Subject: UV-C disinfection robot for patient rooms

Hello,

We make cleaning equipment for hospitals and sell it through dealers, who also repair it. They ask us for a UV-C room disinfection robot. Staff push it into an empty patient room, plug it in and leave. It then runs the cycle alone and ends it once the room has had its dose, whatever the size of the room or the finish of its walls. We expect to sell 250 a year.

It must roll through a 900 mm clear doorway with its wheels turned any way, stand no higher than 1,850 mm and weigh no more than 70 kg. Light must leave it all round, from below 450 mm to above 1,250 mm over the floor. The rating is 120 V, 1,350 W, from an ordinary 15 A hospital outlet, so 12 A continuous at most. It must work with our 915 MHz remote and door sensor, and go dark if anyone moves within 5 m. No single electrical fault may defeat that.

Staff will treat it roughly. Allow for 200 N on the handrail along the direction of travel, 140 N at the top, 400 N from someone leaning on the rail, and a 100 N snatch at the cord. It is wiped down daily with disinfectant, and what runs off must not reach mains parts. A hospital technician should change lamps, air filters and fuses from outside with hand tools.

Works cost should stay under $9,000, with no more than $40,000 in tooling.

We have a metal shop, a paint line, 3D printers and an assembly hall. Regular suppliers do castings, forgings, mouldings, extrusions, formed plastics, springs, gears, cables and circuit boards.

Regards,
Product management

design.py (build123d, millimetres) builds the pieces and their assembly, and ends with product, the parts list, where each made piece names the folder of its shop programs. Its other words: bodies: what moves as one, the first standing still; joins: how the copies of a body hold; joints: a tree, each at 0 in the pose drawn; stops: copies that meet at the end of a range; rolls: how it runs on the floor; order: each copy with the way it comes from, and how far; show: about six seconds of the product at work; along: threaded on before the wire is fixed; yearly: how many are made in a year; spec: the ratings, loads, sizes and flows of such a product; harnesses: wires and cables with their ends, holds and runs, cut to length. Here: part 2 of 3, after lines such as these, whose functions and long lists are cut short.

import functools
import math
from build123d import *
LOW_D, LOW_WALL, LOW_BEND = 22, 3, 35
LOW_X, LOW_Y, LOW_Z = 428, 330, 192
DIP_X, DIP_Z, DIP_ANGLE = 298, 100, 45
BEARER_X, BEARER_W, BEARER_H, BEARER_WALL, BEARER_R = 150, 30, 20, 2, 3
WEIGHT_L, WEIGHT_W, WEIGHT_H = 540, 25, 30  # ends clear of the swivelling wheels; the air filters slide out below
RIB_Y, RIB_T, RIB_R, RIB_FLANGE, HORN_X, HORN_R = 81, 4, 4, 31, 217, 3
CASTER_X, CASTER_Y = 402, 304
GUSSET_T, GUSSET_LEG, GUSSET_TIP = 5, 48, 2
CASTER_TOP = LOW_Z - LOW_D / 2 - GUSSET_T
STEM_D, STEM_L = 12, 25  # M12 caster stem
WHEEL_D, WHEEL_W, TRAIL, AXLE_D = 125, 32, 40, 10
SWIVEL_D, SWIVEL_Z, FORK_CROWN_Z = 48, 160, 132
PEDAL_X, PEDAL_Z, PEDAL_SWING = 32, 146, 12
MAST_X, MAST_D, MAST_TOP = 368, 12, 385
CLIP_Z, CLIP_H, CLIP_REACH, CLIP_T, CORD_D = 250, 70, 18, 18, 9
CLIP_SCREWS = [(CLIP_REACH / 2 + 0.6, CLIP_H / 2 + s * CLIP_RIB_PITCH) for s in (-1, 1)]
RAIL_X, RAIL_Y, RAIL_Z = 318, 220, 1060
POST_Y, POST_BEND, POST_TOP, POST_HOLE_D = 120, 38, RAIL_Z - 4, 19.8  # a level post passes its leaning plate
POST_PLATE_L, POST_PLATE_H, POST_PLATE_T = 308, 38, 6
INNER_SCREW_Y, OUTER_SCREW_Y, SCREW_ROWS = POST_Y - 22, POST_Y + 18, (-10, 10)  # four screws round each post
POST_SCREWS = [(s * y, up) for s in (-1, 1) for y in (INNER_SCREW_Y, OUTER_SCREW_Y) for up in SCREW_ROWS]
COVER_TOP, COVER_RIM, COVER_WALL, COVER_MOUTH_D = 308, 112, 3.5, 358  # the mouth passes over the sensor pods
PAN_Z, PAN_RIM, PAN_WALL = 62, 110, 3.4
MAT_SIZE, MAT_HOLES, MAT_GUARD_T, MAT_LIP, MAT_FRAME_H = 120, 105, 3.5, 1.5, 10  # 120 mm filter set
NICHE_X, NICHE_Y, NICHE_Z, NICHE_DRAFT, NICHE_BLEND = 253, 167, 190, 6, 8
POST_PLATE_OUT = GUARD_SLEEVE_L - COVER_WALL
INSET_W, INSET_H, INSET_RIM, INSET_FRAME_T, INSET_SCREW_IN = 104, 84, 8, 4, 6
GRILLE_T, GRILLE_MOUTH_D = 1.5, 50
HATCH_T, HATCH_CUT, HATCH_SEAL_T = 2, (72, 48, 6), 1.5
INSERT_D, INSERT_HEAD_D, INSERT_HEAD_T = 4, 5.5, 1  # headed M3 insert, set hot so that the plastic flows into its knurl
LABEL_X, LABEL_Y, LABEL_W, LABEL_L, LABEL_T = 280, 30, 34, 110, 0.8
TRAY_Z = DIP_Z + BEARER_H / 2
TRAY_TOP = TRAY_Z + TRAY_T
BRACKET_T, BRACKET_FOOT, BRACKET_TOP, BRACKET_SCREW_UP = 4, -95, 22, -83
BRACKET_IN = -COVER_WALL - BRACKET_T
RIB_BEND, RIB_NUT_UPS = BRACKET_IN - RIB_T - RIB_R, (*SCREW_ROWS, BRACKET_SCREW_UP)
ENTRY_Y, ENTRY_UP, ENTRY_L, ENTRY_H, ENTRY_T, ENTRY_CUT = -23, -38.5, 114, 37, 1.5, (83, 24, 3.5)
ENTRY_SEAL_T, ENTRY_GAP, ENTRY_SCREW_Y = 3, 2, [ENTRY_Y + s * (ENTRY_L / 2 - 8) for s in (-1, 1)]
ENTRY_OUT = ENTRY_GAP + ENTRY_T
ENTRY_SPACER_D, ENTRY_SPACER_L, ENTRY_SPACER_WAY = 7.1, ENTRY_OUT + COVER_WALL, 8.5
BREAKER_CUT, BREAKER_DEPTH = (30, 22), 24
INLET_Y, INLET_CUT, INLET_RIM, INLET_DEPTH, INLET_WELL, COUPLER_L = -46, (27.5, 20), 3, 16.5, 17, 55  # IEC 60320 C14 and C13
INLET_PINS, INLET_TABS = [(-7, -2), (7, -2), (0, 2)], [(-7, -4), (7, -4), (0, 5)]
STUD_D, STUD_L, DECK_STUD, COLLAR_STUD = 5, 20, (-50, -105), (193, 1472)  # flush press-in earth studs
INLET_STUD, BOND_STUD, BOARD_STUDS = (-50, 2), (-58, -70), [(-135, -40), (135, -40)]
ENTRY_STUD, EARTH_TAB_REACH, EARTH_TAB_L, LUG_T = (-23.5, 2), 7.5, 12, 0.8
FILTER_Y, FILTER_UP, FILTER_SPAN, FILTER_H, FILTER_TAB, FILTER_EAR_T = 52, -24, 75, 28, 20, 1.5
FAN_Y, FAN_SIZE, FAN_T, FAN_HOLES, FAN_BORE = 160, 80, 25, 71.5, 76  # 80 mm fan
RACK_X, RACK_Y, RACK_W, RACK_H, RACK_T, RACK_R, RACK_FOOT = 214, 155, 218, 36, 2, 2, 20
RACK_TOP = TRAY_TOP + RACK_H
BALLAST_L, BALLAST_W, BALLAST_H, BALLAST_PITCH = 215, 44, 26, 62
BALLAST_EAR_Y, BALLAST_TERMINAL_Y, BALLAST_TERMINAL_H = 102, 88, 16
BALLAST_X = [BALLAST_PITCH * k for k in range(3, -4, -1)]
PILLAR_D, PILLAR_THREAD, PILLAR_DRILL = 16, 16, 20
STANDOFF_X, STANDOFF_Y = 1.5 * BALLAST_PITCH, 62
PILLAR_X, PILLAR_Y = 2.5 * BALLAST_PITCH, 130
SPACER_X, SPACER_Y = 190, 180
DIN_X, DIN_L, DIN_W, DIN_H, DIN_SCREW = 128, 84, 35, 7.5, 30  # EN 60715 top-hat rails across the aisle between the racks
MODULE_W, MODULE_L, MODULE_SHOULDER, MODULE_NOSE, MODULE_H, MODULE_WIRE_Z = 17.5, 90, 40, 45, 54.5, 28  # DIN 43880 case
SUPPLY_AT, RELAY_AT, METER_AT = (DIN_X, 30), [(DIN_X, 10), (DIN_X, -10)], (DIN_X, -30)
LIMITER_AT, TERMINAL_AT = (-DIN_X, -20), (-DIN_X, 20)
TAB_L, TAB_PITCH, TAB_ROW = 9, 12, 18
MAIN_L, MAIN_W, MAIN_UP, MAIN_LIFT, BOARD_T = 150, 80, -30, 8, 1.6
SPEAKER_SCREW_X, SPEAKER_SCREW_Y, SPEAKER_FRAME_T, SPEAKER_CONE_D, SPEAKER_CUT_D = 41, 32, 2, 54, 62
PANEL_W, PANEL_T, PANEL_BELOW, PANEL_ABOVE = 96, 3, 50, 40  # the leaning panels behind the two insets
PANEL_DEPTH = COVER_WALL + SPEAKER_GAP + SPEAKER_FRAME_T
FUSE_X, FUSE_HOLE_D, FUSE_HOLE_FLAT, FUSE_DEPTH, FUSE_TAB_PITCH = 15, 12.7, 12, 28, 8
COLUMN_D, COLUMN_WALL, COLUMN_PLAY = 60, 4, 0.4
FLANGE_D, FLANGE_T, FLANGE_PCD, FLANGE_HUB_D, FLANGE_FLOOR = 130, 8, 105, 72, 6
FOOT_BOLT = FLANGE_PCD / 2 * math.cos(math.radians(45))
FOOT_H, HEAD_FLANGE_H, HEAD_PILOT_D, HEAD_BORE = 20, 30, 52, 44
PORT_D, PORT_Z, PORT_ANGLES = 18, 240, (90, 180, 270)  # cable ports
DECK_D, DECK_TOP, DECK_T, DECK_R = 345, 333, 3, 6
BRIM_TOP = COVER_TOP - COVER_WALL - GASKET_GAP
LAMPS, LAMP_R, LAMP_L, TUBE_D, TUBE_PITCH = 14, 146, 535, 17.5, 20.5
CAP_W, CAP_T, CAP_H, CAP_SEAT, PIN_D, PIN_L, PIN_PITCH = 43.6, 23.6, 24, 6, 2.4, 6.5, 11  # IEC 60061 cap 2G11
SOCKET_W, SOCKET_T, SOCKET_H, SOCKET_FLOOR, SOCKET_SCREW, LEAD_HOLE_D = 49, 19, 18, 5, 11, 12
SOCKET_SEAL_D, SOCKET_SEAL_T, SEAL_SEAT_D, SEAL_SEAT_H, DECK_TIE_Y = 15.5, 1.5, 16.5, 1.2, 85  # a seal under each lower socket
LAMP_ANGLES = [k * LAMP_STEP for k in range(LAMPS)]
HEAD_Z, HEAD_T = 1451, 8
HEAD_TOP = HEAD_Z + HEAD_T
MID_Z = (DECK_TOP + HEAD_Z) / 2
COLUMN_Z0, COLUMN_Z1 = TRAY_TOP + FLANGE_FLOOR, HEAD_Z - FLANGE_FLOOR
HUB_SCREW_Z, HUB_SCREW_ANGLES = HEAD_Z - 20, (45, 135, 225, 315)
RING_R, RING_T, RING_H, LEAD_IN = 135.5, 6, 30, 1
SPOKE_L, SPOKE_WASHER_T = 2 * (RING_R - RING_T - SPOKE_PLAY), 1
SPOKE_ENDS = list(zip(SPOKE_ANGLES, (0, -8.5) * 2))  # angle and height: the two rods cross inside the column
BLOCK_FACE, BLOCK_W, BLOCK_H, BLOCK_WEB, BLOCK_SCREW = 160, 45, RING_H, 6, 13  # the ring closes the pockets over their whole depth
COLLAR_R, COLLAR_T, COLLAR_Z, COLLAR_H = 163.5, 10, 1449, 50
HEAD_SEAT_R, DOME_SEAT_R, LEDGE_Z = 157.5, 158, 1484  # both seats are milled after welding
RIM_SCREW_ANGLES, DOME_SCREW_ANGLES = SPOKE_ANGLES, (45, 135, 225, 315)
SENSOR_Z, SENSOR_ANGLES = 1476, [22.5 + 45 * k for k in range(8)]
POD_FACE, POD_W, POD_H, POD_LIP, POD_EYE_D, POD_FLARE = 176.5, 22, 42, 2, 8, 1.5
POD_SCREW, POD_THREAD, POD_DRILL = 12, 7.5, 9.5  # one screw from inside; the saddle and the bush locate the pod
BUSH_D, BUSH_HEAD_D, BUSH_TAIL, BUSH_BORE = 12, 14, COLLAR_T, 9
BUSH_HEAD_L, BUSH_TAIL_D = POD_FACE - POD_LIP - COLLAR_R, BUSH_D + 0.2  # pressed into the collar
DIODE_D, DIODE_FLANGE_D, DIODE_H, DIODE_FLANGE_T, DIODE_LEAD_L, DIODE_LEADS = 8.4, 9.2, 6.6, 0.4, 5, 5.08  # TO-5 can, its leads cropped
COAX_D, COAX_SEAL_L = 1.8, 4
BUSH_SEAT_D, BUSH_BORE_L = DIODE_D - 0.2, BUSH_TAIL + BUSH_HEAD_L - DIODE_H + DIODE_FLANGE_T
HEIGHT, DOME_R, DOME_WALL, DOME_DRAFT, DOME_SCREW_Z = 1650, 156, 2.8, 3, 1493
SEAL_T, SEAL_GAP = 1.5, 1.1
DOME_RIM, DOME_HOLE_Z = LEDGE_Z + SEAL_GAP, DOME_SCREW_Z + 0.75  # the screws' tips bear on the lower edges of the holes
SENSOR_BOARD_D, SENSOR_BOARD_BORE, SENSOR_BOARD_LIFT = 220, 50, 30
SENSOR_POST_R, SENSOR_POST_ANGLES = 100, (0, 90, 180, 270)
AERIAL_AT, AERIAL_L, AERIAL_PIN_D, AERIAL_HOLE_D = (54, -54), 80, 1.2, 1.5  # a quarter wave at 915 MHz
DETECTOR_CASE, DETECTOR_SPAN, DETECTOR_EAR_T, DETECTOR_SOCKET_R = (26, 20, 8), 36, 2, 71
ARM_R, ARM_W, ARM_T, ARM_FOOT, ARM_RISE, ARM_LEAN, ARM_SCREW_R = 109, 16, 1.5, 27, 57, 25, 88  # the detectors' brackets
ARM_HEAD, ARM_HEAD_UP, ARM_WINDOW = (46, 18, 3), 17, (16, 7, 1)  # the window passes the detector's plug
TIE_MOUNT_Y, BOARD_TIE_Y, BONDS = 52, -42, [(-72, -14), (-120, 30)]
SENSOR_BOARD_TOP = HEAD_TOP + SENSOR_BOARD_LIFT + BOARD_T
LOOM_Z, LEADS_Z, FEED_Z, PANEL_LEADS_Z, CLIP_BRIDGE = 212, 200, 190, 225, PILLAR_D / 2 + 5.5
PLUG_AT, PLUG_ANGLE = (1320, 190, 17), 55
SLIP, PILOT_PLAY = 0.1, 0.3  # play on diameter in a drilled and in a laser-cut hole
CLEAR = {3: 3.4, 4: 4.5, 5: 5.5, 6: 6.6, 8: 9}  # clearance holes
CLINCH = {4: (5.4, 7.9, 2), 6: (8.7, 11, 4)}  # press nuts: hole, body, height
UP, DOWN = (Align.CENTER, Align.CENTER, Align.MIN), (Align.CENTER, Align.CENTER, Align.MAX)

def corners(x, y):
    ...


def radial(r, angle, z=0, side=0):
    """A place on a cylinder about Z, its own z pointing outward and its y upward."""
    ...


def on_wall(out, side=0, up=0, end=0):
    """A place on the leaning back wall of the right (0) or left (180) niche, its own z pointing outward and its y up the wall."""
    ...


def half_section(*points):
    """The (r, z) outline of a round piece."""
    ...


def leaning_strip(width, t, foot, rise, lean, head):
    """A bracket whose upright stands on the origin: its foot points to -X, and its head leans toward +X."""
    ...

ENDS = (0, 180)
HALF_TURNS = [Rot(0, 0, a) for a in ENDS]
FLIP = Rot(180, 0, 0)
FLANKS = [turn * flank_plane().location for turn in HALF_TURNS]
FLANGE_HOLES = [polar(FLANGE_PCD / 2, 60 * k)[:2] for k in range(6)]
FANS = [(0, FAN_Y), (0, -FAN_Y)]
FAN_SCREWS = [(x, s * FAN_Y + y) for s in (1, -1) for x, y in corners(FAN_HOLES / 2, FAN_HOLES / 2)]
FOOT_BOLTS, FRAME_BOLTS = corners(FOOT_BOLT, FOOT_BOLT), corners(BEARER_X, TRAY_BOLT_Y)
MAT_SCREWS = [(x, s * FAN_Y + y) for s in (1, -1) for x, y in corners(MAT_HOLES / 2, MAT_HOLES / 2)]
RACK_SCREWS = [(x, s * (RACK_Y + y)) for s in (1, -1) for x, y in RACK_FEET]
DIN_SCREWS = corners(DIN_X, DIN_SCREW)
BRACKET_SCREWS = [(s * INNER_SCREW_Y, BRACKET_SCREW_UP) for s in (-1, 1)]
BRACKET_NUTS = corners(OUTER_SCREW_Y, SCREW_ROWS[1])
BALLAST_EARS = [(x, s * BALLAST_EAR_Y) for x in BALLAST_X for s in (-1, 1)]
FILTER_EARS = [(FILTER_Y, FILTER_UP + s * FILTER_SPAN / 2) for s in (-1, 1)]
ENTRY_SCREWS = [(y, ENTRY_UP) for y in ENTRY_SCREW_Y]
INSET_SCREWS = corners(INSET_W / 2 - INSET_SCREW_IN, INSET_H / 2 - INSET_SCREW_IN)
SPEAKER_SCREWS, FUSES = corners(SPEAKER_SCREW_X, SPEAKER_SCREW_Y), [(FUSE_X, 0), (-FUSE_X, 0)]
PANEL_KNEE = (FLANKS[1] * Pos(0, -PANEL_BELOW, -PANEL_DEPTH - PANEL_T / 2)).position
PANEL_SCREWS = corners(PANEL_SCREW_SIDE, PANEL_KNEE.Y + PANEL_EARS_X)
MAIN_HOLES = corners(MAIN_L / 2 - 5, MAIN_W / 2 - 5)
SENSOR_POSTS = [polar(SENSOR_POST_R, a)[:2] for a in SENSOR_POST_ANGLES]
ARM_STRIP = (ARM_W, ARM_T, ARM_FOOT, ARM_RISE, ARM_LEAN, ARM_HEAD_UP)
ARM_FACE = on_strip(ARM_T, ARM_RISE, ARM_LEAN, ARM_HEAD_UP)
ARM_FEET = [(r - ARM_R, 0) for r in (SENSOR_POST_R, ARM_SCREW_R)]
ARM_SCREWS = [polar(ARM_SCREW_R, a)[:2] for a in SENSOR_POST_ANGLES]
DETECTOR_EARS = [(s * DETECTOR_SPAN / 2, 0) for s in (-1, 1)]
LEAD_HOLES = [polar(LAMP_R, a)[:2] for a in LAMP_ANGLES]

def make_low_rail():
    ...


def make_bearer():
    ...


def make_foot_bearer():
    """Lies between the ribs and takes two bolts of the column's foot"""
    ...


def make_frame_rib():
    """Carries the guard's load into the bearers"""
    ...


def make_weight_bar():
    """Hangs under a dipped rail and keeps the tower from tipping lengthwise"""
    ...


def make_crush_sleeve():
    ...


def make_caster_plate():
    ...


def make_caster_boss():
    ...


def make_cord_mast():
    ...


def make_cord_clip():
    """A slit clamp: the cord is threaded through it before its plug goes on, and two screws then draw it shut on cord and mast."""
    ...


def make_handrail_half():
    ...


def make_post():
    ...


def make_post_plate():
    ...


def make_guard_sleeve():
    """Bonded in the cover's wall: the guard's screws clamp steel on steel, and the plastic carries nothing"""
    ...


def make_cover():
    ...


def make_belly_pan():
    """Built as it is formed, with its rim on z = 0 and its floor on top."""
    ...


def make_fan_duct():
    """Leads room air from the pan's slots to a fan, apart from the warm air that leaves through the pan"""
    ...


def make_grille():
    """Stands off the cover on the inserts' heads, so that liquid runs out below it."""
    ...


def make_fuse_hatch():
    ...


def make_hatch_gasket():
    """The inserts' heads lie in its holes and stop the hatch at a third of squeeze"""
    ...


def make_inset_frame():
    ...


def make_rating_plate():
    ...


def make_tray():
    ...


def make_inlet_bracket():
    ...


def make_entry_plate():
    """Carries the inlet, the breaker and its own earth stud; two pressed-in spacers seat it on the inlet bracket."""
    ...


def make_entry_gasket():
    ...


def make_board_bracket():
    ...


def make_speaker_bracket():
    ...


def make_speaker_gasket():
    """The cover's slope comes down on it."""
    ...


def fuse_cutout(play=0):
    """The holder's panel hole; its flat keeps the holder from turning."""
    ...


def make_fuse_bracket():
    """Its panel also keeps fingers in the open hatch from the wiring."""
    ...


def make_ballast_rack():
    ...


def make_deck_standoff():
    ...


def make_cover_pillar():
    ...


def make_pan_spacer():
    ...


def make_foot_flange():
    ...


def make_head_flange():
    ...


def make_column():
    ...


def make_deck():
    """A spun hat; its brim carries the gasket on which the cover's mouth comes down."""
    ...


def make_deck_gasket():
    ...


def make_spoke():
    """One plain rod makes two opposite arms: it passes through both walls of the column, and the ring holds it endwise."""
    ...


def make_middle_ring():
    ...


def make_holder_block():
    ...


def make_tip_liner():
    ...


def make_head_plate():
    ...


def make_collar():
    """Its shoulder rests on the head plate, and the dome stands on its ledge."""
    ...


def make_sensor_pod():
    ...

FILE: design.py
def make_sensor_bush():
    with BuildPart() as bush:
        Cylinder((BUSH_HEAD_D - SLIP) / 2, BUSH_HEAD_L, align=UP)
        Cylinder(BUSH_TAIL_D / 2, BUSH_TAIL, align=DOWN)
        ends = bush.edges().filter_by(GeomType.CIRCLE).sort_by(Axis.Z)
        chamfer([ends[0], ends[-1]], 0.4)
        with Locations(Pos(0, 0, -BUSH_TAIL) * FLIP):  # the can is pressed in; its thin flange bites in the counterbore as a barb
            CounterBoreHole(BUSH_SEAT_D / 2, BUSH_BORE / 2, BUSH_BORE_L)
    return bush.part


def dome_body(wall, past=0):
    """A half ball with a drafted skirt, about the ball's centre."""
    r, rim, draft = DOME_R - wall, DOME_RIM - past - (HEIGHT - DOME_R), math.radians(DOME_DRAFT)
    with BuildPart() as body:
        with BuildSketch(Plane.XZ):
            with BuildLine():
                crown = CenterArc((0, 0), r, DOME_DRAFT, 90 - DOME_DRAFT)
                Polyline(crown @ 1, (0, rim), (r / math.cos(draft) - rim * math.tan(draft), rim), crown @ 0)
            make_face()
        revolve(axis=Axis.Z)
    return body.part


def make_dome():
    with BuildPart() as dome:
        add(dome_body(0))
        add(dome_body(DOME_WALL), mode=Mode.SUBTRACT)
        with Locations(*[radial(DOME_R, a, DOME_HOLE_Z - (HEIGHT - DOME_R)) for a in DOME_SCREW_ANGLES]):
            Hole(CLEAR[5] / 2, 3 * DOME_WALL)  # the screws' tips are pins in these holes, so that the acrylic can swell
    return dome.part


def make_dome_gasket():
    """Lies under the dome's rim; the chamfered ends of the dome's screws draw the rim down on it."""
    with BuildPart() as gasket:
        Cylinder(DOME_SEAT_R, SEAL_T, align=UP)
        Hole(COLLAR_R - COLLAR_T)
    return gasket.part


def make_detector_bracket():
    """Holds a motion detector close behind the dome, from where it looks down past the collar's rim"""
    with BuildPart() as bracket:
        add(leaning_strip(*ARM_STRIP))
        with BuildSketch(ARM_FACE):
            RectangleRounded(*ARM_HEAD)
        extrude(amount=-ARM_T)
        with BuildSketch(ARM_FACE):
            RectangleRounded(*ARM_WINDOW)
            with Locations(*DETECTOR_EARS):
                Circle(CLEAR[3] / 2)
        extrude(amount=-ARM_T, mode=Mode.SUBTRACT)
        with Locations(*ARM_FEET):
            Hole(CLEAR[3] / 2)
    return bracket.part


def make_main_board():
    with BuildPart() as board:
        Box(MAIN_L, MAIN_W, BOARD_T, align=UP)
        with Locations(*MAIN_HOLES):
            Hole(1.6)
    return board.part


def make_sensor_board():
    with BuildPart() as board:
        Cylinder(SENSOR_BOARD_D / 2, BOARD_T, align=UP)
        Hole(SENSOR_BOARD_BORE / 2)
        with Locations(*SENSOR_POSTS, *ARM_SCREWS):
            Hole(1.6)
        with Locations(AERIAL_AT):
            Hole(AERIAL_HOLE_D / 2)
    return board.part


# ================================================================ bought units
def make_caster_stem():
    with BuildPart() as stem:
        with Locations((0, 0, SWIVEL_Z)):
            Cylinder(SWIVEL_D / 2, 10, align=UP)
        fillet(stem.edges().sort_by(Axis.Z)[-1], 5)
        with BuildSketch(Plane.XY.offset(CASTER_TOP)):
            RegularPolygon(15, 6, major_radius=False)
        extrude(amount=SWIVEL_Z - CASTER_TOP)
        with Locations((0, 0, CASTER_TOP)):
            Cylinder(STEM_D / 2, STEM_L, align=UP)
        chamfer(stem.edges().sort_by(Axis.Z)[-1], 1)
        with Locations((0, 0, SWIVEL_Z)):  # king pin
            Cylinder(8, 18, align=DOWN)
    return stem.part


def make_caster_fork():
    inside, axle_z = WHEEL_W / 2 + 2, WHEEL_D / 2
    with BuildPart() as fork:
        with BuildSketch(Plane.XZ) as side:
            Polygon((-20, FORK_CROWN_Z + 6), (-20, 112), (TRAIL - 12, axle_z - 14), (TRAIL + 16, axle_z - 14), (TRAIL - 2, FORK_CROWN_Z + 6), align=None)
            fillet(side.vertices().group_by(Axis.Y)[0], 12)
            fillet(side.vertices().sort_by_distance((-20, 112, 0))[0], 30)
        extrude(amount=inside + 3, both=True)
        fillet(fork.edges().filter_by(Axis.X).group_by(Axis.Z)[-1], 5)
        with Locations((0, 0, FORK_CROWN_Z)):
            Box(2 * WHEEL_D, 2 * inside, WHEEL_D, align=DOWN, mode=Mode.SUBTRACT)
            Cylinder(SWIVEL_D / 2, SWIVEL_Z - FORK_CROWN_Z - 0.05, align=UP)
        with Locations((0, 0, SWIVEL_Z)):
            Hole(8.05, 18.1)
        with Locations((TRAIL, 0, axle_z)):
            Cylinder(AXLE_D / 2, 2 * inside, rotation=(90, 0, 0))
        with BuildSketch(*[Pos(TRAIL, 0) * radial(inside + 3, a, axle_z) for a in (90, 270)]):  # axle bolt and nut
            RegularPolygon(6.5, 6, major_radius=False)
        extrude(amount=4)
        with Locations((PEDAL_X - 4, 0, PEDAL_Z - 1)):  # lugs and pin of the pedal
            with GridLocations(0, 27.2, 1, 2):
                Box(20, 3, 16)
        with Locations((PEDAL_X, 0, PEDAL_Z)):
            Cylinder(2, 26, rotation=(90, 0, 0))
    return fork.part


def make_caster_wheel():
    with BuildPart() as wheel:
        Cylinder(WHEEL_D / 2, WHEEL_W)
        fillet(wheel.edges().filter_by(GeomType.CIRCLE), 10)
        with BuildSketch(Plane.XY.offset(WHEEL_W / 2), Plane.XY.offset(-WHEEL_W / 2)):  # step from tread to thread guard
            Circle(WHEEL_D / 2 - 14)
        extrude(amount=2, both=True, mode=Mode.SUBTRACT)
        Cylinder(14, WHEEL_W + 3.8)
        Hole(AXLE_D / 2 + 0.05)
    return wheel.part


def make_brake_pedal():
    with BuildPart() as pedal:
        with BuildSketch(Plane.XZ):
            Polygon((-5, -4), (14, -4), (22, -17.5), (28, -17.5), (32, -8), (44, -11), (44, -5), (28, 2), (4, 5), (-8, 5), align=None)
            Circle(2.05, mode=Mode.SUBTRACT)
        extrude(amount=12, both=True)
        with BuildSketch(Plane.XZ):  # toe plate
            Polygon((42, -10), (58, -20), (70, -22), (70, -18), (59, -15), (42, -4), align=None)
        extrude(amount=19, both=True)
    return pedal.part


def make_lamp():
    with BuildPart() as lamp:
        with Locations((0, -TUBE_PITCH / 2, CAP_H - CAP_SEAT), (0, TUBE_PITCH / 2, CAP_H - CAP_SEAT)):
            Cylinder(TUBE_D / 2, LAMP_L - CAP_H + CAP_SEAT, align=UP)
        fillet(lamp.edges().group_by(Axis.Z)[-1], 2.5)
        with Locations((0, 0, LAMP_L - 22)):  # the bridge that joins the two tubes
            Cylinder(4.5, TUBE_PITCH, rotation=(90, 0, 0))
    return lamp.part


def make_lamp_cap():
    with BuildPart() as cap:
        with BuildSketch():
            RectangleRounded(CAP_T, CAP_W, 7)
        extrude(amount=CAP_H)
        with Locations((0, -TUBE_PITCH / 2, CAP_H), (0, TUBE_PITCH / 2, CAP_H)):
            Hole(TUBE_D / 2, CAP_SEAT)
        with Locations((0, -CAP_W / 2, 5.5), (0, CAP_W / 2, 5.5)):  # retaining grooves
            Box(CAP_T, 3, 3, mode=Mode.SUBTRACT)
        with GridLocations(0, PIN_PITCH, 1, 4):
            Cylinder(PIN_D / 2, PIN_L, align=DOWN)
    return cap.part


def make_lamp_socket():
    with BuildPart() as socket:
        with BuildSketch():
            RectangleRounded(SOCKET_T, SOCKET_W, 4)
        extrude(amount=SOCKET_H)
        with Locations((0, 0, SOCKET_H)):
            with GridLocations(0, SOCKET_W - 2.5, 1, 2):  # cheeks
                Box(10, 2.5, 8, align=UP)
            with GridLocations(0, PIN_PITCH, 1, 4):  # the pins snap in sideways past the contact springs
                Hole(PIN_D / 2 + 0.02, PIN_L + 1)
                Box(SOCKET_T, PIN_D - 0.6, PIN_L + 1, align=(Align.MIN, Align.CENTER, Align.MAX), mode=Mode.SUBTRACT)
                with Locations((2.5, 0)):
                    Box(SOCKET_T, PIN_D + 0.4, PIN_L + 1, align=(Align.MIN, Align.CENTER, Align.MAX), mode=Mode.SUBTRACT)
        with Locations((0, -CAP_W / 2, SOCKET_H + 5.5), (0, CAP_W / 2, SOCKET_H + 5.5)):  # ribs in the cap's grooves
            Box(10, 2.6, 2.8)
        with Locations((0, -SOCKET_SCREW, SOCKET_H), (0, SOCKET_SCREW, SOCKET_H)):
            CounterBoreHole(CLEAR[3] / 2, 3.2, SOCKET_H - SOCKET_FLOOR)
        Cylinder(LEAD_HOLE_D / 2 - 0.2, HEAD_T, align=DOWN)  # the terminal neck lines the hole in the plate
    return socket.part


def make_ballast():
    with BuildPart() as ballast:
        Box(BALLAST_W, 2 * BALLAST_TERMINAL_Y - 14, BALLAST_H, align=UP)
        fillet(ballast.edges().filter_by(Axis.Y).group_by(Axis.Z)[-1], 2)
        Box(BALLAST_W, BALLAST_L, 1, align=UP)
        Box(BALLAST_W - 6, 2 * BALLAST_TERMINAL_Y + 10, BALLAST_TERMINAL_H, align=UP)  # push-in terminals at both ends
        with GridLocations(0, 2 * BALLAST_EAR_Y, 1, 2):
            Hole(CLEAR[4] / 2)
    return ballast.part


def make_fan():
    with BuildPart() as fan:
        with BuildSketch():
            RectangleRounded(FAN_SIZE, FAN_SIZE, 4)
            Circle(FAN_BORE / 2, mode=Mode.SUBTRACT)
        extrude(amount=FAN_T)
        with Locations((0, 0, FAN_T)):
            Cylinder(16, FAN_T - 3, align=DOWN)
            with PolarLocations(0, 2, 45, 180):  # struts
                Box(FAN_SIZE, 4, 2.5, align=DOWN)
        with Locations((0, 0, FAN_T / 2)):
            with PolarLocations(24, 7):  # blades
                Box(23, 18, 1.2, rotation=(45, 0, 0))
        with GridLocations(FAN_HOLES, FAN_HOLES, 2, 2):
            Hole(CLEAR[4] / 2)
    return fan.part


def filter_slots():
    with BuildSketch() as slots:
        with GridLocations(0, 10, 1, 9):
            Rectangle(92, 8)
    return slots.sketch


def make_filter_guard():
    with BuildPart() as guard:
        with Locations((0, 0, MAT_LIP)):
            Box(MAT_SIZE, MAT_SIZE, MAT_GUARD_T - MAT_LIP, align=UP)
            Box(MAT_SIZE - 3, MAT_SIZE - 3, MAT_LIP, align=DOWN)
        extrude(filter_slots(), amount=MAT_GUARD_T, mode=Mode.SUBTRACT)
        with GridLocations(MAT_HOLES, MAT_HOLES, 2, 2):
            Hole(CLEAR[4] / 2)
    return guard.part


def make_fan_filter():
    """The frame that holds the washable mat; it snaps over the guard's lip and comes off by hand."""
    with BuildPart() as frame:
        with BuildSketch():
            RectangleRounded(MAT_SIZE + 4, MAT_SIZE + 4, 2)
        extrude(amount=MAT_FRAME_H)
        Box(MAT_SIZE + 0.2, MAT_SIZE + 0.2, MAT_FRAME_H - 1.5, align=UP, mode=Mode.SUBTRACT)
        extrude(filter_slots(), amount=MAT_FRAME_H, mode=Mode.SUBTRACT)
        with BuildSketch(Plane.YZ):  # catches
            Polygon((MAT_SIZE / 2 + 0.2, 0), (MAT_SIZE / 2 + 0.2, MAT_LIP), (MAT_SIZE / 2 - 0.6, MAT_LIP), align=None)
            mirror(about=Plane.YZ)
        extrude(amount=10, both=True)
    return frame.part


def make_din_rail():
    with BuildPart() as rail:
        Box(DIN_L, 27, DIN_H, align=UP)
        with Locations((0, 0, DIN_H)):
            Box(DIN_L, DIN_W, 1, align=DOWN)
            Box(DIN_L, 25, DIN_H - 1, align=DOWN, mode=Mode.SUBTRACT)
        with GridLocations(2 * DIN_SCREW, 0, 2, 1):
            Hole(CLEAR[4] / 2)
    return rail.part


def rail_module(units):
    """A case whose foot hooks over the lips of the top-hat rail; z = 0 is the rail's top, and mains wires enter the end faces."""
    width = units * MODULE_W
    with BuildPart() as case:
        Box(width, MODULE_L, MODULE_SHOULDER, align=UP)
        Box(width, MODULE_NOSE, MODULE_H, align=UP)
        chamfer(case.edges().group_by(Axis.Z)[-1], 1)
        Box(width, DIN_W + 4, 3, align=DOWN)
        Box(width, DIN_W - 1.2, 3, align=DOWN, mode=Mode.SUBTRACT)
        Box(width, DIN_W, 1, align=DOWN, mode=Mode.SUBTRACT)
    return case.part


def make_power_supply():
    return rail_module(1)


def make_power_relay():
    return rail_module(1)


def make_current_transducer():
    return rail_module(1)


def make_inrush_limiter():
    return rail_module(2)


def make_terminal_block():
    return rail_module(2)


def make_breaker_switch():
    w, h = BREAKER_CUT
    with BuildPart() as breaker:
        Box(w + 3, h + 3, 2, align=UP)
        with BuildSketch(Plane.XZ):  # rocker
            Polygon((-12, 2), (12, 2), (12, 8), (0, 4.5), (-12, 4), align=None)
        extrude(amount=h / 2 - 2, both=True)
        Box(w - 0.2, h - 0.2, BREAKER_DEPTH, align=DOWN)
        with Locations((0, 0, -ENTRY_T)):  # catches behind the panel
            Box(w + 1.2, 8, 2, align=DOWN)
        with Locations((0, 0, -BREAKER_DEPTH)):
            with GridLocations(TAB_ROW, TAB_PITCH, 2, 2):
                Box(0.8, 6.3, TAB_L, align=DOWN)
    return breaker.part


def make_mains_filter():
    with BuildPart() as can:
        Box(FILTER_SPAN - 14, 46, FILTER_H, align=UP)
        fillet(can.edges().filter_by(Axis.Z), 4)
        Box(FILTER_SPAN + 10, 16, FILTER_EAR_T, align=UP)
        with GridLocations(FILTER_SPAN, 0, 2, 1):
            Hole(CLEAR[4] / 2)
        with Locations((0, 0, FILTER_H)):
            with GridLocations(2 * FILTER_TAB, TAB_PITCH, 2, 2):
                Box(0.8, 6.3, TAB_L, align=UP)
    return can.part


def make_fuse_holder():
    """Snaps into its panel; the carrier comes out at the front with a quarter turn."""
    with BuildPart() as holder:
        Cylinder(7.5, 2.5, align=UP)
        Cylinder(6.5, 10, align=UP)
        chamfer(holder.edges().sort_by(Axis.Z)[-1], 0.8)
        with Locations((0, 0, 10)):
            Box(9, 1.2, 1.5, align=DOWN, mode=Mode.SUBTRACT)
        extrude(fuse_cutout(0.2), amount=-FUSE_DEPTH)
        with Locations((0, 0, -PANEL_T)):  # catches behind the panel
            Box(FUSE_HOLE_D + 0.8, 3, 2, align=DOWN)
        with Locations((0, 0, -FUSE_DEPTH)):
            with GridLocations(FUSE_TAB_PITCH, 0, 2, 1):
                Box(0.8, 6.3, TAB_L, align=DOWN)
    return holder.part


def make_earth_tab():
    with BuildPart() as tab:
        Cylinder(5, LUG_T, align=UP)
        Box(6.3, EARTH_TAB_REACH, LUG_T, align=(Align.CENTER, Align.MIN, Align.MIN))
        with Locations((0, EARTH_TAB_REACH)):
            Box(6.3, LUG_T, EARTH_TAB_L, align=UP)
        Hole(STUD_D / 2 + 0.15)
    return tab.part


def make_speaker():
    with BuildPart() as speaker:
        with BuildSketch():
            RectangleRounded(2 * SPEAKER_SCREW_X + 9, 2 * SPEAKER_SCREW_Y + 9, 4)
        extrude(amount=SPEAKER_FRAME_T)
        with Locations((0, 0, SPEAKER_FRAME_T)):
            Cone(SPEAKER_CUT_D / 2 - 1, 15, 11, align=UP)
            Cylinder(16, 20, align=UP)
        Cone(SPEAKER_CONE_D / 2, 10, 9, align=UP, mode=Mode.SUBTRACT)
        with Locations(*SPEAKER_SCREWS):
            Hole(CLEAR[3] / 2)
    return speaker.part


def make_photodiode():
    with BuildPart() as diode:
        Cylinder(DIODE_D / 2, DIODE_H, align=UP)
        Cylinder(DIODE_FLANGE_D / 2, DIODE_FLANGE_T, align=UP)
        with Locations((0, 0, DIODE_H)):  # window
            Hole(6.35 / 2, 0.3)
        with GridLocations(DIODE_LEADS, 0, 2, 1):
            Cylinder(0.225, DIODE_LEAD_L, align=DOWN)
    return diode.part


def make_coax_grommet():
    """Shuts a sensor bush behind the soldered joints, and grips the coax."""
    with BuildPart() as grommet:
        Cylinder(BUSH_BORE / 2 + 0.2, COAX_SEAL_L, align=UP)
        chamfer(grommet.edges().sort_by(Axis.Z)[-1], 0.6)
        Cylinder(BUSH_BORE / 2 + 1, 1.5, align=DOWN)
        Hole(COAX_D / 2)
    return grommet.part


def make_aerial():
    with BuildPart() as aerial:
        revolve(half_section((0, 0), (7, 0), (7, 6), (3, 14), (2.5, AERIAL_L), (0, AERIAL_L)), Axis.Z)
        Cylinder(AERIAL_PIN_D / 2, BOARD_T + 1, align=DOWN)
    return aerial.part


def make_motion_detector():
    """Looks along +Z; its lead leaves at the back."""
    with BuildPart() as detector:
        Box(*DETECTOR_CASE, align=UP)
        fillet(detector.edges().filter_by(Axis.Z), 3)
        with BuildSketch():
            SlotCenterToCenter(DETECTOR_SPAN, 9)
        extrude(amount=DETECTOR_EAR_T)
        with Locations(*DETECTOR_EARS):
            Hole(CLEAR[3] / 2)
    return detector.part


def coupler_outline(w, h):
    with BuildSketch() as outline:
        Rectangle(w, h)
        chamfer(outline.vertices().group_by(Axis.Y)[-1], 4.5)
    return outline.sketch


def make_power_inlet():
    """IEC 60320 C14, snap-in, with a notch for the coupler's latch."""
    (w, h), floor = INLET_CUT, INLET_RIM - INLET_WELL
    with BuildPart() as inlet:
        Box(w + 3, h + 2.5, INLET_RIM, align=UP)
        Box(w - 0.2, h - 0.2, INLET_DEPTH, align=DOWN)
        with Locations((0, 0, -ENTRY_T)):  # catches behind the panel
            Box(w + 1.2, 8, 2, align=DOWN)
        with BuildSketch(Plane.XY.offset(floor)):
            add(coupler_outline(24, 16))
            with Locations(*INLET_PINS):
                Rectangle(2, 4, mode=Mode.SUBTRACT)
        extrude(amount=INLET_WELL, mode=Mode.SUBTRACT)
        Box(18, 9, 2 * INLET_RIM, mode=Mode.SUBTRACT)  # the pins end below the rim
        with Locations((0, 8, 0)):
            Box(5, 2, 2.2, mode=Mode.SUBTRACT)
        with Locations(*[(x, y, -INLET_DEPTH) for x, y in INLET_TABS]):
            Box(6.3, 0.8, TAB_L, align=DOWN)
    return inlet.part


def make_cord_coupler():
    """IEC 60320 C13 with a latch; z = 0 lies on the inlet's rim."""
    with BuildPart() as coupler:
        for z, w, h in ((0, 31, 21), (22, 29, 20), (36, 16, 16)):
            with BuildSketch(Plane.XY.offset(z)):
                RectangleRounded(w, h, 4)
        loft(ruled=True)
        Cylinder(CORD_D / 2 + 2, COUPLER_L, align=UP)
        with BuildSketch():
            add(coupler_outline(23.8, 15.8))
            with Locations(*INLET_PINS):
                Rectangle(2, 4, mode=Mode.SUBTRACT)
        extrude(amount=-INLET_WELL)
        with Locations((0, 8, -INLET_RIM)):  # latch
            Box(4, 1.4, 2)
    return coupler.part


def make_mains_plug():
    """NEMA 5-15P: blades 12.7 apart and an earth pin; the cord enters at the origin."""
    with BuildPart() as plug:
        revolve(half_section((0, 0), (7, 0), (9, 18), (17, 26), (17, 55), (0, 55)), Axis.Z)
        with Locations((0, -3, 55)):
            with GridLocations(12.7, 0, 2, 1):
                Box(1.5, 6.35, 16, align=UP)
            with Locations((0, 11.9)):
                Cylinder(2.4, 20, align=UP)
    return plug.part


def make_grommet():
    r, groove = PORT_D / 2, COLUMN_WALL + 2
    with BuildPart() as grommet:
        revolve(half_section((r - 2, 1.5), (r + 2, 1.5), (r + 2, 0), (r, 0), (r, -groove), (r + 0.8, -groove), (r, -groove - 1.5), (r - 2, -groove - 1.5)), Axis.Z)
    return grommet.part


def make_head_bushing():
    r, groove = HEAD_BORE / 2, HEAD_T + FLANGE_FLOOR + 0.3
    with BuildPart() as bushing:
        revolve(half_section((r - 2, 2), (r + 2, 2), (r + 2, 0), (r, 0), (r, -groove), (r + 0.6, -groove), (r - 0.5, -groove - 3), (r - 2, -groove - 3)), Axis.Z)
        fillet(bushing.edges().group_by(Axis.Z)[-1], 1.5)
    return bushing.part


def make_column_seal():
    """V-ring VA-60: it is stretched over the column, and its lip lies on the deck."""
    r = COLUMN_D / 2 - 0.7
    with BuildPart() as seal:
        revolve(half_section((r, 1.5), (r + 4, 0), (r + 5, 0), (r + 5, 0.8), (r + 2, 2.5), (r + 5, 2.5), (r + 5, 7), (r, 7)), Axis.Z)
    return seal.part


def make_tie_mount():
    with BuildPart() as mount:
        Box(19, 19, 1.5, align=UP)
        Box(8, 10, 5, align=UP)
        with Locations((0, 0, 1.5)):
            Box(8, 5, 2, align=UP, mode=Mode.SUBTRACT)
    return mount.part


def make_pillar_clip():
    """A tie bridge on +X that snaps on a round pillar."""
    with BuildPart() as clip:
        with BuildSketch():
            Circle(PILLAR_D / 2 + 2)
            Rectangle(CLIP_BRIDGE, 10, align=(Align.MIN, Align.CENTER))
            Circle(PILLAR_D / 2, mode=Mode.SUBTRACT)
            Rectangle(PILLAR_D, PILLAR_D - 2, align=(Align.MAX, Align.CENTER), mode=Mode.SUBTRACT)
            with Locations((CLIP_BRIDGE - 2.5, 0)):
                Rectangle(2, 5, mode=Mode.SUBTRACT)
        extrude(amount=4, both=True)
    return clip.part


def make_board_spacer():
    with BuildPart() as spacer:
        with BuildSketch():
            RegularPolygon(2.75, 6, major_radius=False)
        extrude(amount=SENSOR_BOARD_LIFT)
        Cylinder(1.5, 6, align=DOWN)
        with Locations((0, 0, SENSOR_BOARD_LIFT)):
            Hole(1.5, 8)
    return spacer.part


# ================================================================ standard parts
def make_button_screw(d, length):
    head_d, head_h, key = {3: (5.7, 1.65, 2), 4: (7.6, 2.2, 2.5), 6: (10.5, 3.3, 4), 8: (14, 4.4, 5)}[d]
    with BuildPart() as screw:
        with BuildSketch(Plane.XZ):
            with BuildLine():
                side = Polyline((0.22 * head_d, head_h), (0, head_h), (0, -length), (0.4 * d, -length), (d / 2, 0.1 * d - length),
                                (d / 2, 0), (head_d / 2, 0), (head_d / 2, 0.15 * head_h))
                RadiusArc(side @ 1, side @ 0, -0.55 * head_d)
            make_face()
        revolve(axis=Axis.Z)
        with BuildSketch(Plane.XY.offset(head_h)):
            RegularPolygon(key / 2 - 0.05, 6, major_radius=False)
        extrude(amount=-0.6 * head_h, mode=Mode.SUBTRACT)
    return screw.part


def make_lock_nut(d):
    flats, body_h, height = {3: (5.5, 2.4, 4), 4: (7, 3.2, 5), 5: (8, 4.7, 6), 8: (13, 6.8, 9)}[d]
    with BuildPart() as nut:
        with BuildSketch():
            RegularPolygon(flats / 2, 6, major_radius=False)
        extrude(amount=body_h)
        Cylinder(0.44 * flats, height, align=UP)
        Hole(d / 2)
    return nut.part


def make_press_nut(d):
    hole, body, height = CLINCH[d]
    with BuildPart() as nut:
        Cylinder(body / 2, height, align=UP)
        Cylinder(hole / 2, 0.9, align=DOWN)
        Hole(d / 2)
    return nut.part


def make_cover_insert():
    with BuildPart() as insert:
        Cylinder(INSERT_HEAD_D / 2, INSERT_HEAD_T, align=UP)
        Cylinder(INSERT_D / 2, COVER_WALL, align=DOWN)
        Hole(1.5)
    return insert.part


def make_sleeve(outside, bore, length):
    """A washer, a sealing ring, a press-in standoff or, without a bore, a stud."""
    with BuildPart() as sleeve:
        Cylinder(outside / 2, length, align=UP)
        if bore:
            Hole(bore / 2)
    return sleeve.part


# ================================================================ where the copies stand
# casters: corner, and the way the wheel trails
CASTERS = {"front left": 55, "front right": -60, "rear right": 25, "rear left": 110}
CASTER_AT = [Pos(x, y) * Rot(0, 0, a) for (x, y), a in zip(corners(CASTER_X, CASTER_Y), CASTERS.values())]
AXLE_AT = [at * Pos(TRAIL, 0, WHEEL_D / 2) * Rot(-90, 0, 0) for at in CASTER_AT]
PEDAL_AT = [at * Pos(PEDAL_X, 0, PEDAL_Z) for at in CASTER_AT]
RACK_AT = [turn * Pos(0, RACK_Y, TRAY_TOP) for turn in HALF_TURNS]
SOCKET_AT = [Rot(0, 0, a) * Pos(LAMP_R, 0, DECK_TOP) for a in LAMP_ANGLES] + [Rot(0, 0, a) * Pos(LAMP_R, 0, HEAD_Z) * FLIP for a in LAMP_ANGLES]
CLIP_AT = Pos(MAST_X, CASTER_Y, CLIP_Z)

CLIP_SCREW_AT = [CLIP_AT * radial(CLIP_T / 2, 90, z, -x) for x, z in CLIP_SCREWS]
RIB_NUT_AT = [on_wall(BRACKET_IN - RIB_T, s * INNER_SCREW_Y, up, end) * FLIP for s, end in zip((1, -1), ENDS) for up in RIB_NUT_UPS]
MAIN_AT = on_wall(BRACKET_IN - MAIN_LIFT, 0, MAIN_UP, 180) * Rot(0, 180, 0)
FILTER_AT = on_wall(BRACKET_IN, FILTER_Y, FILTER_UP) * Rot(0, 0, 90) * FLIP
BREAKER_AT = on_wall(ENTRY_OUT, 0, ENTRY_UP)
INLET_AT = on_wall(ENTRY_OUT, INLET_Y, ENTRY_UP)
ENTRY_STUD_AT = on_wall(ENTRY_OUT, 0, ENTRY_UP) * Pos(ENTRY_STUD) * FLIP
PANEL_AT = [Rot(0, 0, a) * Pos(PANEL_KNEE.Y, 0, TRAY_TOP) for a in (-90, 90)]
SPEAKER_AT = FLANKS[0] * Pos(0, 0, SPEAKER_FRAME_T - PANEL_DEPTH) * FLIP
FUSE_AT = [FLANKS[1] * Pos(x, y, -PANEL_DEPTH) for x, y in FUSES]
INSET_FRAME_AT = [flank * Pos(0, 0, INSERT_HEAD_T + t) for flank, t in zip(FLANKS, (GRILLE_T, HATCH_T))]
ARM_AT = [Rot(0, 0, a) * Pos(ARM_R, 0, SENSOR_BOARD_TOP) for a in SENSOR_POST_ANGLES]
DETECTOR_AT = [at * ARM_FACE for at in ARM_AT]
DIN_TOP = TRAY_TOP + DIN_H
WASHER_T = 1.6
# pillar clips: two for the control loom, two for each rack's lamp leads, one for each ballast feed, one each for the earth wire,
# the front chain's fuse wires and the speaker's lead
STANDOFFS, PILLARS = corners(STANDOFF_X, STANDOFF_Y), corners(PILLAR_X, -PILLAR_Y)
CLIPS = [(f"Deck standoff-{k + 1}", Pos(*STANDOFFS[k], z) * Rot(0, 0, a))
         for k, z, a in ((0, LOOM_Z, 90), (1, LOOM_Z, 90), (2, LEADS_Z, 90), (3, LEADS_Z, 90), (0, LEADS_Z, 270), (1, LEADS_Z, 270))]
CLIPS += [(f"Cover pillar-{k + 1}", Pos(*PILLARS[k], FEED_Z)) for k in (0, 3)]
CLIPS += [("Deck standoff-4", Pos(*STANDOFFS[3], LOOM_Z) * Rot(0, 0, 225))]
CLIPS += [(f"Cover pillar-{k + 1}", Pos(*PILLARS[k], PANEL_LEADS_Z)) for k in (0, 3)]


def inward(r, angle, z, side=0):
    return radial(r, angle, z, side) * FLIP


def on_top(points, z):
    return [Pos(x, y, z) for x, y in points]


def beneath(points, z):
    return [Pos(x, y, z) * FLIP for x, y in points]


def across(points, z=DIN_TOP):
    return [Pos(x, y, z) * Rot(0, 0, 90) for x, y in points]


def copies(places, piece):
    return [place * piece for place in places]


# earth studs: the piece that each is pressed into, its place, and that piece's wall
STUDS = [("Inlet bracket-1", on_wall(-COVER_WALL, *INLET_STUD) * FLIP, BRACKET_T),
         *[("Board bracket-1", on_wall(-COVER_WALL, *stud, 180) * FLIP, BRACKET_T) for stud in BOARD_STUDS],
         ("Deck-1", Pos(*DECK_STUD, DECK_TOP) * FLIP, DECK_T),
         ("Collar-1", inward(COLLAR_R, *COLLAR_STUD), COLLAR_T),
         ("Inlet bracket-1", on_wall(-COVER_WALL, *BOND_STUD) * FLIP, BRACKET_T),
         ("Entry plate-1", ENTRY_STUD_AT, ENTRY_T)]
# the detectors' screws, each with its grip: two through each detector's ears, then one through each bracket's foot and the board
DETECTOR_BOLTS = [(at * ear, DETECTOR_EAR_T + ARM_T) for at in DETECTOR_AT for ear in on_top(DETECTOR_EARS, DETECTOR_EAR_T)]
DETECTOR_BOLTS += [(at, ARM_T + BOARD_T) for at in on_top(ARM_SCREWS, SENSOR_BOARD_TOP + ARM_T)]

if __name__ == "__main__":
    assembly = Compound(children=[
        *copies(HALF_TURNS, make_low_rail()),  # Low rail
        *copies([Pos(s * BEARER_X, 0, DIP_Z) for s in (-1, 1)], make_bearer()),  # Bearer
        *copies(HALF_TURNS, make_frame_rib()),  # Frame rib
        *copies([turn * at for turn in HALF_TURNS for at in RIB_NUT_AT], make_press_nut(6)),  # Rib nut
        *copies([Pos(s * FOOT_BOLT, 0, DIP_Z) for s in (-1, 1)], make_foot_bearer()),  # Foot bearer
        *copies([turn * Pos(0, (WEIGHT_W - LOW_D) / 2 - LOW_Y, DIP_Z - LOW_D / 2) for turn in HALF_TURNS], make_weight_bar()),  # Weight bar
        *copies([Pos(x, y, CASTER_TOP) * Rot(0, 0, 180 + 90 * k) for k, (x, y) in enumerate(corners(CASTER_X, CASTER_Y))], make_caster_plate()),  # Caster plate
        *copies(on_top(corners(CASTER_X, CASTER_Y), CASTER_TOP + GUSSET_T), make_caster_boss()),  # Caster boss
        Pos(MAST_X, CASTER_Y, CASTER_TOP + GUSSET_T) * make_cord_mast(),  # Cord mast-1
        CLIP_AT * make_cord_clip(),  # Cord clip-1
        *copies(CLIP_SCREW_AT, make_button_screw(3, 25)),  # Clip screw
        *copies([at * Pos(0, 0, -CLIP_T) * FLIP for at in CLIP_SCREW_AT], make_lock_nut(3)),  # Clip nut
        *copies(CASTER_AT, make_caster_stem()),  # Brake caster stem
        *copies(CASTER_AT, make_caster_fork()),  # Brake caster fork
        *copies(AXLE_AT, make_caster_wheel()),  # Brake caster wheel
        *copies(PEDAL_AT, make_brake_pedal()),  # Brake pedal
        Pos(0, 0, TRAY_Z) * make_tray(),  # Tray-1
        *copies(beneath(RACK_SCREWS + DIN_SCREWS + FAN_SCREWS + PANEL_SCREWS, TRAY_Z), make_press_nut(4)),  # Tray nut M4
        *copies(on_top(FRAME_BOLTS, TRAY_TOP), make_button_screw(8, 35)),  # Frame bolt
        *copies(on_top(FRAME_BOLTS + FOOT_BOLTS, TRAY_Z - BEARER_H), make_crush_sleeve()),  # Crush sleeve
        *copies(beneath(FRAME_BOLTS + FOOT_BOLTS, TRAY_Z - BEARER_H), make_lock_nut(8)),  # Frame nut
        *copies(on_top(FANS, TRAY_TOP), make_fan()),  # Fan
        *copies(on_top(FAN_SCREWS, TRAY_TOP + FAN_T), make_button_screw(4, 35)),  # Fan screw
        *copies(beneath(corners(SPACER_X, SPACER_Y), TRAY_Z), make_pan_spacer()),  # Pan spacer
        *copies(on_top(corners(SPACER_X, SPACER_Y), TRAY_TOP), make_button_screw(6, 16)),  # Spacer screw
        Pos(0, 0, TRAY_TOP) * make_foot_flange(),  # Foot flange-1
        Pos(0, 0, COLUMN_Z0) * make_column(),  # Column-1
        *copies([radial(COLUMN_D / 2, a, PORT_Z) for a in PORT_ANGLES], make_grommet()),  # Grommet
        *copies(on_top(FOOT_BOLTS, TRAY_TOP + FLANGE_T), make_button_screw(8, 45)),  # Foot screw
        *copies(RACK_AT, make_ballast_rack()),  # Ballast rack
        *copies([rack * at for rack in RACK_AT for at in beneath(BALLAST_EARS, RACK_H - RACK_T)], make_press_nut(4)),  # Rack nut
        *copies([rack * Pos(x, 0, RACK_H) for rack in RACK_AT for x in BALLAST_X], make_ballast()),  # Lamp ballast
        *copies([rack * at for rack in RACK_AT for at in on_top(BALLAST_EARS, RACK_H + 1)], make_button_screw(4, 8)),  # Ballast screw
        *copies(on_top(RACK_SCREWS, TRAY_TOP + RACK_T), make_button_screw(4, 8)),  # Rack screw
        *copies(on_top(STANDOFFS, TRAY_TOP), make_deck_standoff()),  # Deck standoff
        *copies(on_top(PILLARS, RACK_TOP), make_cover_pillar()),  # Cover pillar
        *copies(beneath(STANDOFFS, TRAY_Z), make_button_screw(6, 16)),  # Standoff screw
        *copies(beneath(PILLARS, RACK_TOP - RACK_T), make_button_screw(6, 16)),  # Pillar screw
        *copies([at for _, at in CLIPS], make_pillar_clip()),  # Pillar clip
        *copies(across([(DIN_X, 0), (-DIN_X, 0)], TRAY_TOP), make_din_rail()),  # DIN rail
        *copies(on_top(DIN_SCREWS, TRAY_TOP + 1), make_button_screw(4, 8)),  # Rail screw
        *copies(across([SUPPLY_AT]), make_power_supply()),  # Power supply
        *copies(across(RELAY_AT), make_power_relay()),  # Power relay
        *copies(across([METER_AT]), make_current_transducer()),  # Current transducer
        *copies(across([LIMITER_AT]), make_inrush_limiter()),  # Inrush limiter
        *copies(across([TERMINAL_AT]), make_terminal_block()),  # Terminal block
        PANEL_AT[0] * make_speaker_bracket(),  # Speaker bracket-1
        SPEAKER_AT * make_speaker(),  # Speaker-1
        *copies([SPEAKER_AT * at for at in beneath(SPEAKER_SCREWS, 0)], make_button_screw(3, 6)),  # Speaker screw
        SPEAKER_AT * FLIP * make_speaker_gasket(),  # Speaker gasket-1
        PANEL_AT[1] * make_fuse_bracket(),  # Fuse bracket-1
        *copies(FUSE_AT, make_fuse_holder()),  # Fuse holder
        *copies(on_top(PANEL_SCREWS, TRAY_TOP + PANEL_T), make_button_screw(4, 10)),  # Panel screw
        on_wall(BRACKET_IN) * make_inlet_bracket(),  # Inlet bracket-1
        on_wall(BRACKET_IN, end=180) * make_board_bracket(),  # Board bracket-1
        *copies([on_wall(BRACKET_IN, *nut, a) * FLIP for a in ENDS for nut in BRACKET_NUTS], make_press_nut(6)),  # Bracket nut
        *copies([on_wall(-COVER_WALL, *screw, a) for a in ENDS for screw in BRACKET_SCREWS], make_button_screw(6, 16)),  # Bracket screw
        *copies([at for _, at, _ in STUDS], make_sleeve(STUD_D, 0, STUD_L)),  # Earth stud
        *copies([at * Pos(0, 0, wall + LUG_T) for _, at, wall in STUDS], make_lock_nut(STUD_D)),  # Earth nut
        FILTER_AT * make_mains_filter(),  # Mains filter-1
        *copies([on_wall(BRACKET_IN - FILTER_EAR_T, *ear) * FLIP for ear in FILTER_EARS], make_button_screw(4, 5)),  # Filter screw
        on_wall(ENTRY_GAP, 0, ENTRY_UP) * make_entry_plate(),  # Entry plate-1
        on_wall(ENTRY_GAP - ENTRY_SEAL_T, 0, ENTRY_UP) * make_entry_gasket(),  # Entry gasket-1
        *copies([on_wall(-COVER_WALL, *screw) for screw in ENTRY_SCREWS], make_sleeve(ENTRY_SPACER_D, 4.2, ENTRY_SPACER_L)),  # Entry spacer
        ENTRY_STUD_AT * Pos(0, 0, ENTRY_T) * make_earth_tab(),  # Earth tab-1
        *copies([on_wall(ENTRY_OUT, *screw) for screw in ENTRY_SCREWS], make_button_screw(4, 12)),  # Entry screw
        BREAKER_AT * make_breaker_switch(),  # Breaker switch-1
        INLET_AT * make_power_inlet(),  # Power inlet-1
        INLET_AT * Pos(0, 0, INLET_RIM) * make_cord_coupler(),  # Cord coupler-1
        Pos(PLUG_AT) * radial(0, PLUG_ANGLE) * make_mains_plug(),  # Mains plug-1
        *copies([MAIN_AT * at for at in on_top(MAIN_HOLES, -MAIN_LIFT - BRACKET_T)], make_sleeve(4.2, 3, MAIN_LIFT + BRACKET_T)),  # Board standoff
        MAIN_AT * make_main_board(),  # Main board-1
        *copies([MAIN_AT * at for at in on_top(MAIN_HOLES, BOARD_T)], make_button_screw(3, 6)),  # Main board screw
        Pos(0, 0, PAN_RIM) * FLIP * make_belly_pan(),  # Belly pan-1
        *copies(on_top(FANS, PAN_Z + PAN_WALL), make_fan_duct()),  # Fan duct
        *copies(beneath(FANS, PAN_Z), make_filter_guard()),  # Filter guard
        *copies(beneath(MAT_SCREWS, PAN_Z - MAT_GUARD_T), make_button_screw(4, 16)),  # Filter guard screw
        *copies(on_top(MAT_SCREWS, PAN_Z + PAN_WALL), make_lock_nut(4)),  # Filter guard nut
        *copies(beneath(FANS, PAN_Z), make_fan_filter()),  # Fan filter
        *copies(beneath(corners(SPACER_X, SPACER_Y), PAN_Z), make_sleeve(12, 6.4, WASHER_T)),  # Pan washer
        *copies(beneath(corners(SPACER_X, SPACER_Y), PAN_Z - WASHER_T), make_button_screw(6, 16)),  # Pan screw
        Pos(0, 0, 0) * make_cover(),  # Cover-1
        *copies([on_wall(-COVER_WALL, *screw, a) for a in ENDS for screw in POST_SCREWS], make_guard_sleeve()),  # Guard sleeve
        *copies([flank * at for flank in FLANKS for at in on_top(INSET_SCREWS, 0)], make_cover_insert()),  # Cover insert
        FLANKS[0] * Pos(0, 0, INSERT_HEAD_T) * make_grille(),  # Grille-1
        FLANKS[1] * Pos(0, 0, INSERT_HEAD_T) * make_fuse_hatch(),  # Fuse hatch-1
        FLANKS[1] * Pos(0, 0, INSERT_HEAD_T - HATCH_SEAL_T) * make_hatch_gasket(),  # Hatch gasket-1
        *copies(INSET_FRAME_AT, make_inset_frame()),  # Inset frame
        *copies([frame * at for frame in INSET_FRAME_AT for at in on_top(INSET_SCREWS, INSET_FRAME_T)], make_button_screw(3, 10)),  # Inset screw
        Pos(LABEL_X, LABEL_Y, NICHE_Z) * make_rating_plate(),  # Rating plate-1
        *copies(on_top(corners(PILLAR_X, PILLAR_Y), COVER_TOP), make_sleeve(12, 6.4, WASHER_T)),  # Cover washer
        *copies(on_top(corners(PILLAR_X, PILLAR_Y), COVER_TOP + WASHER_T), make_button_screw(6, 16)),  # Cover screw
        Pos(0, 0, BRIM_TOP) * make_deck_gasket(),  # Deck gasket-1
        Pos(0, 0, DECK_TOP) * make_deck(),  # Deck-1
        *copies(on_top(STANDOFFS, DECK_TOP), make_button_screw(6, 16)),  # Deck screw
        *copies(on_top(LEAD_HOLES, DECK_TOP - SEAL_SEAT_H), make_sleeve(SOCKET_SEAL_D, LEAD_HOLE_D, SOCKET_SEAL_T)),  # Socket seal
        Pos(0, 0, DECK_TOP - 0.2) * make_column_seal(),  # Column seal-1
        *copies(beneath([(0, DECK_TIE_Y), (0, -DECK_TIE_Y)], DECK_TOP - DECK_T), make_tie_mount()),  # Deck tie mount
        *copies([radial(0, a, MID_Z + z) for a, z in SPOKE_ENDS[:2]], make_spoke()),  # Spoke
        Pos(0, 0, MID_Z) * make_middle_ring(),  # Middle ring-1
        *copies([radial(RING_R, a, MID_Z + z) for a, z in SPOKE_ENDS], make_sleeve(12, 4.3, SPOKE_WASHER_T)),  # Spoke washer
        *copies([radial(RING_R + SPOKE_WASHER_T, a, MID_Z + z) for a, z in SPOKE_ENDS], make_button_screw(4, 16)),  # Spoke screw
        Pos(0, 0, HEAD_Z) * FLIP * make_head_flange(),  # Head flange-1
        *copies([radial(FLANGE_HUB_D / 2, a, HUB_SCREW_Z) for a in HUB_SCREW_ANGLES], make_button_screw(4, 10)),  # Hub screw
        Pos(0, 0, HEAD_Z) * make_head_plate(),  # Head plate-1
        *copies(on_top(FLANGE_HOLES, HEAD_TOP), make_button_screw(6, 16)),  # Head screw
        Pos(0, 0, HEAD_TOP) * make_head_bushing(),  # Head bushing-1
        *copies(on_top([(0, TIE_MOUNT_Y), (0, -TIE_MOUNT_Y)], HEAD_TOP) + [Pos(0, BOARD_TIE_Y, SENSOR_BOARD_TOP)], make_tie_mount()),  # Tie mount
        *copies(on_top(BONDS, HEAD_TOP + LUG_T), make_button_screw(4, 8)),  # Earth screw
        *copies(SOCKET_AT, make_lamp_socket()),  # Lamp socket
        *copies([at * Pos(0, s * SOCKET_SCREW, SOCKET_FLOOR) for at in SOCKET_AT for s in (-1, 1)], make_button_screw(3, 10)),  # Socket screw
        *copies([at * Pos(0, 0, SOCKET_H) for at in SOCKET_AT], make_lamp()),  # Lamp
        *copies([at * Pos(0, 0, SOCKET_H) for at in SOCKET_AT], make_lamp_cap()),  # Lamp cap
        *copies([at * Pos(0, 0, MID_Z - DECK_TOP - BLOCK_H / 2) for at in SOCKET_AT], make_tip_liner()),  # Tip liner
        *copies([Rot(0, 0, a) * Pos(BLOCK_FACE, 0, MID_Z) for a in LAMP_ANGLES], make_holder_block()),  # Holder block
        *copies([radial(BLOCK_FACE, a, MID_Z, s * BLOCK_SCREW) for a in LAMP_ANGLES for s in (-1, 1)], make_button_screw(3, 30)),  # Block screw
        *copies(on_top(SENSOR_POSTS, HEAD_TOP), make_board_spacer()),  # Board spacer
        Pos(0, 0, HEAD_TOP + SENSOR_BOARD_LIFT) * make_sensor_board(),  # Sensor board-1
        *copies(on_top(SENSOR_POSTS, SENSOR_BOARD_TOP + ARM_T), make_button_screw(3, 10)),  # Sensor board screw
        Pos(*AERIAL_AT, SENSOR_BOARD_TOP) * make_aerial(),  # Aerial-1
        *copies(ARM_AT, make_detector_bracket()),  # Detector bracket
        *copies(DETECTOR_AT, make_motion_detector()),  # Motion detector
        *copies([at for at, _ in DETECTOR_BOLTS], make_button_screw(3, 10)),  # Detector screw
        *copies([at * Pos(0, 0, -grip) * FLIP for at, grip in DETECTOR_BOLTS], make_lock_nut(3)),  # Detector nut
        Pos(0, 0, COLLAR_Z) * make_collar(),  # Collar-1
        *copies([radial(COLLAR_R, a, HEAD_Z + HEAD_T / 2) for a in RIM_SCREW_ANGLES], make_button_screw(4, 16)),  # Collar screw
        *copies([radial(COLLAR_R, a, SENSOR_Z) for a in SENSOR_ANGLES], make_sensor_bush()),  # Sensor bush
        *copies([radial(POD_FACE - POD_LIP - DIODE_H, a, SENSOR_Z) for a in SENSOR_ANGLES], make_photodiode()),  # Photodiode
        *copies([radial(COLLAR_R - BUSH_TAIL, a, SENSOR_Z) for a in SENSOR_ANGLES], make_coax_grommet()),  # Coax grommet
        *copies([Rot(0, 0, a) * Pos(POD_FACE, 0, SENSOR_Z) for a in SENSOR_ANGLES], make_sensor_pod()),  # Sensor pod
        *copies([inward(COLLAR_R - COLLAR_T - 0.03, a, SENSOR_Z - POD_SCREW) for a in SENSOR_ANGLES], make_button_screw(3, 16)),  # Pod screw
        Pos(0, 0, LEDGE_Z) * make_dome_gasket(),  # Dome gasket-1
        Pos(0, 0, HEIGHT - DOME_R) * make_dome(),  # Dome-1
        *copies([radial(COLLAR_R, a, DOME_SCREW_Z) for a in DOME_SCREW_ANGLES], make_button_screw(4, 12)),  # Dome screw
        *copies([turn * Pos(0, 0, RAIL_Z) for turn in HALF_TURNS], make_handrail_half()),  # Handrail half
        *copies([turn * Pos(RAIL_X, s * POST_Y, RAIL_Z) for turn in HALF_TURNS for s in (-1, 1)], make_post()),  # Post
        *copies([on_wall(POST_PLATE_OUT, end=a) for a in ENDS], make_post_plate()),  # Post plate
        *copies([on_wall(POST_PLATE_OUT + POST_PLATE_T, *screw, a) for a in ENDS for screw in POST_SCREWS], make_button_screw(6, 25)),  # Guard screw
    ])

# ================================================================ product
def named(piece, *numbers):
    """named("Lamp", 3) is Lamp-1 to Lamp-3; named("Lamp", 15, 28) is Lamp-15 to Lamp-28."""
    first, last = numbers if len(numbers) == 2 else (1, numbers[0])
    return [f"{piece}-{k}" for k in range(first, last + 1)]


def point(place, x=0, y=0, z=0):
    return [round(v, 3) for v in (place * Pos(x, y, z)).position]


def way(place, x=0, y=0, z=1):
    return [round(v, 5) for v in (place * Pos(x, y, z)).position - place.position]


def put(names, source=None, travel=30, **more):
    step = {"put": [names] if isinstance(names, str) else names, **more}
    return {**step, "from": list(source), "travel": travel} if source else step
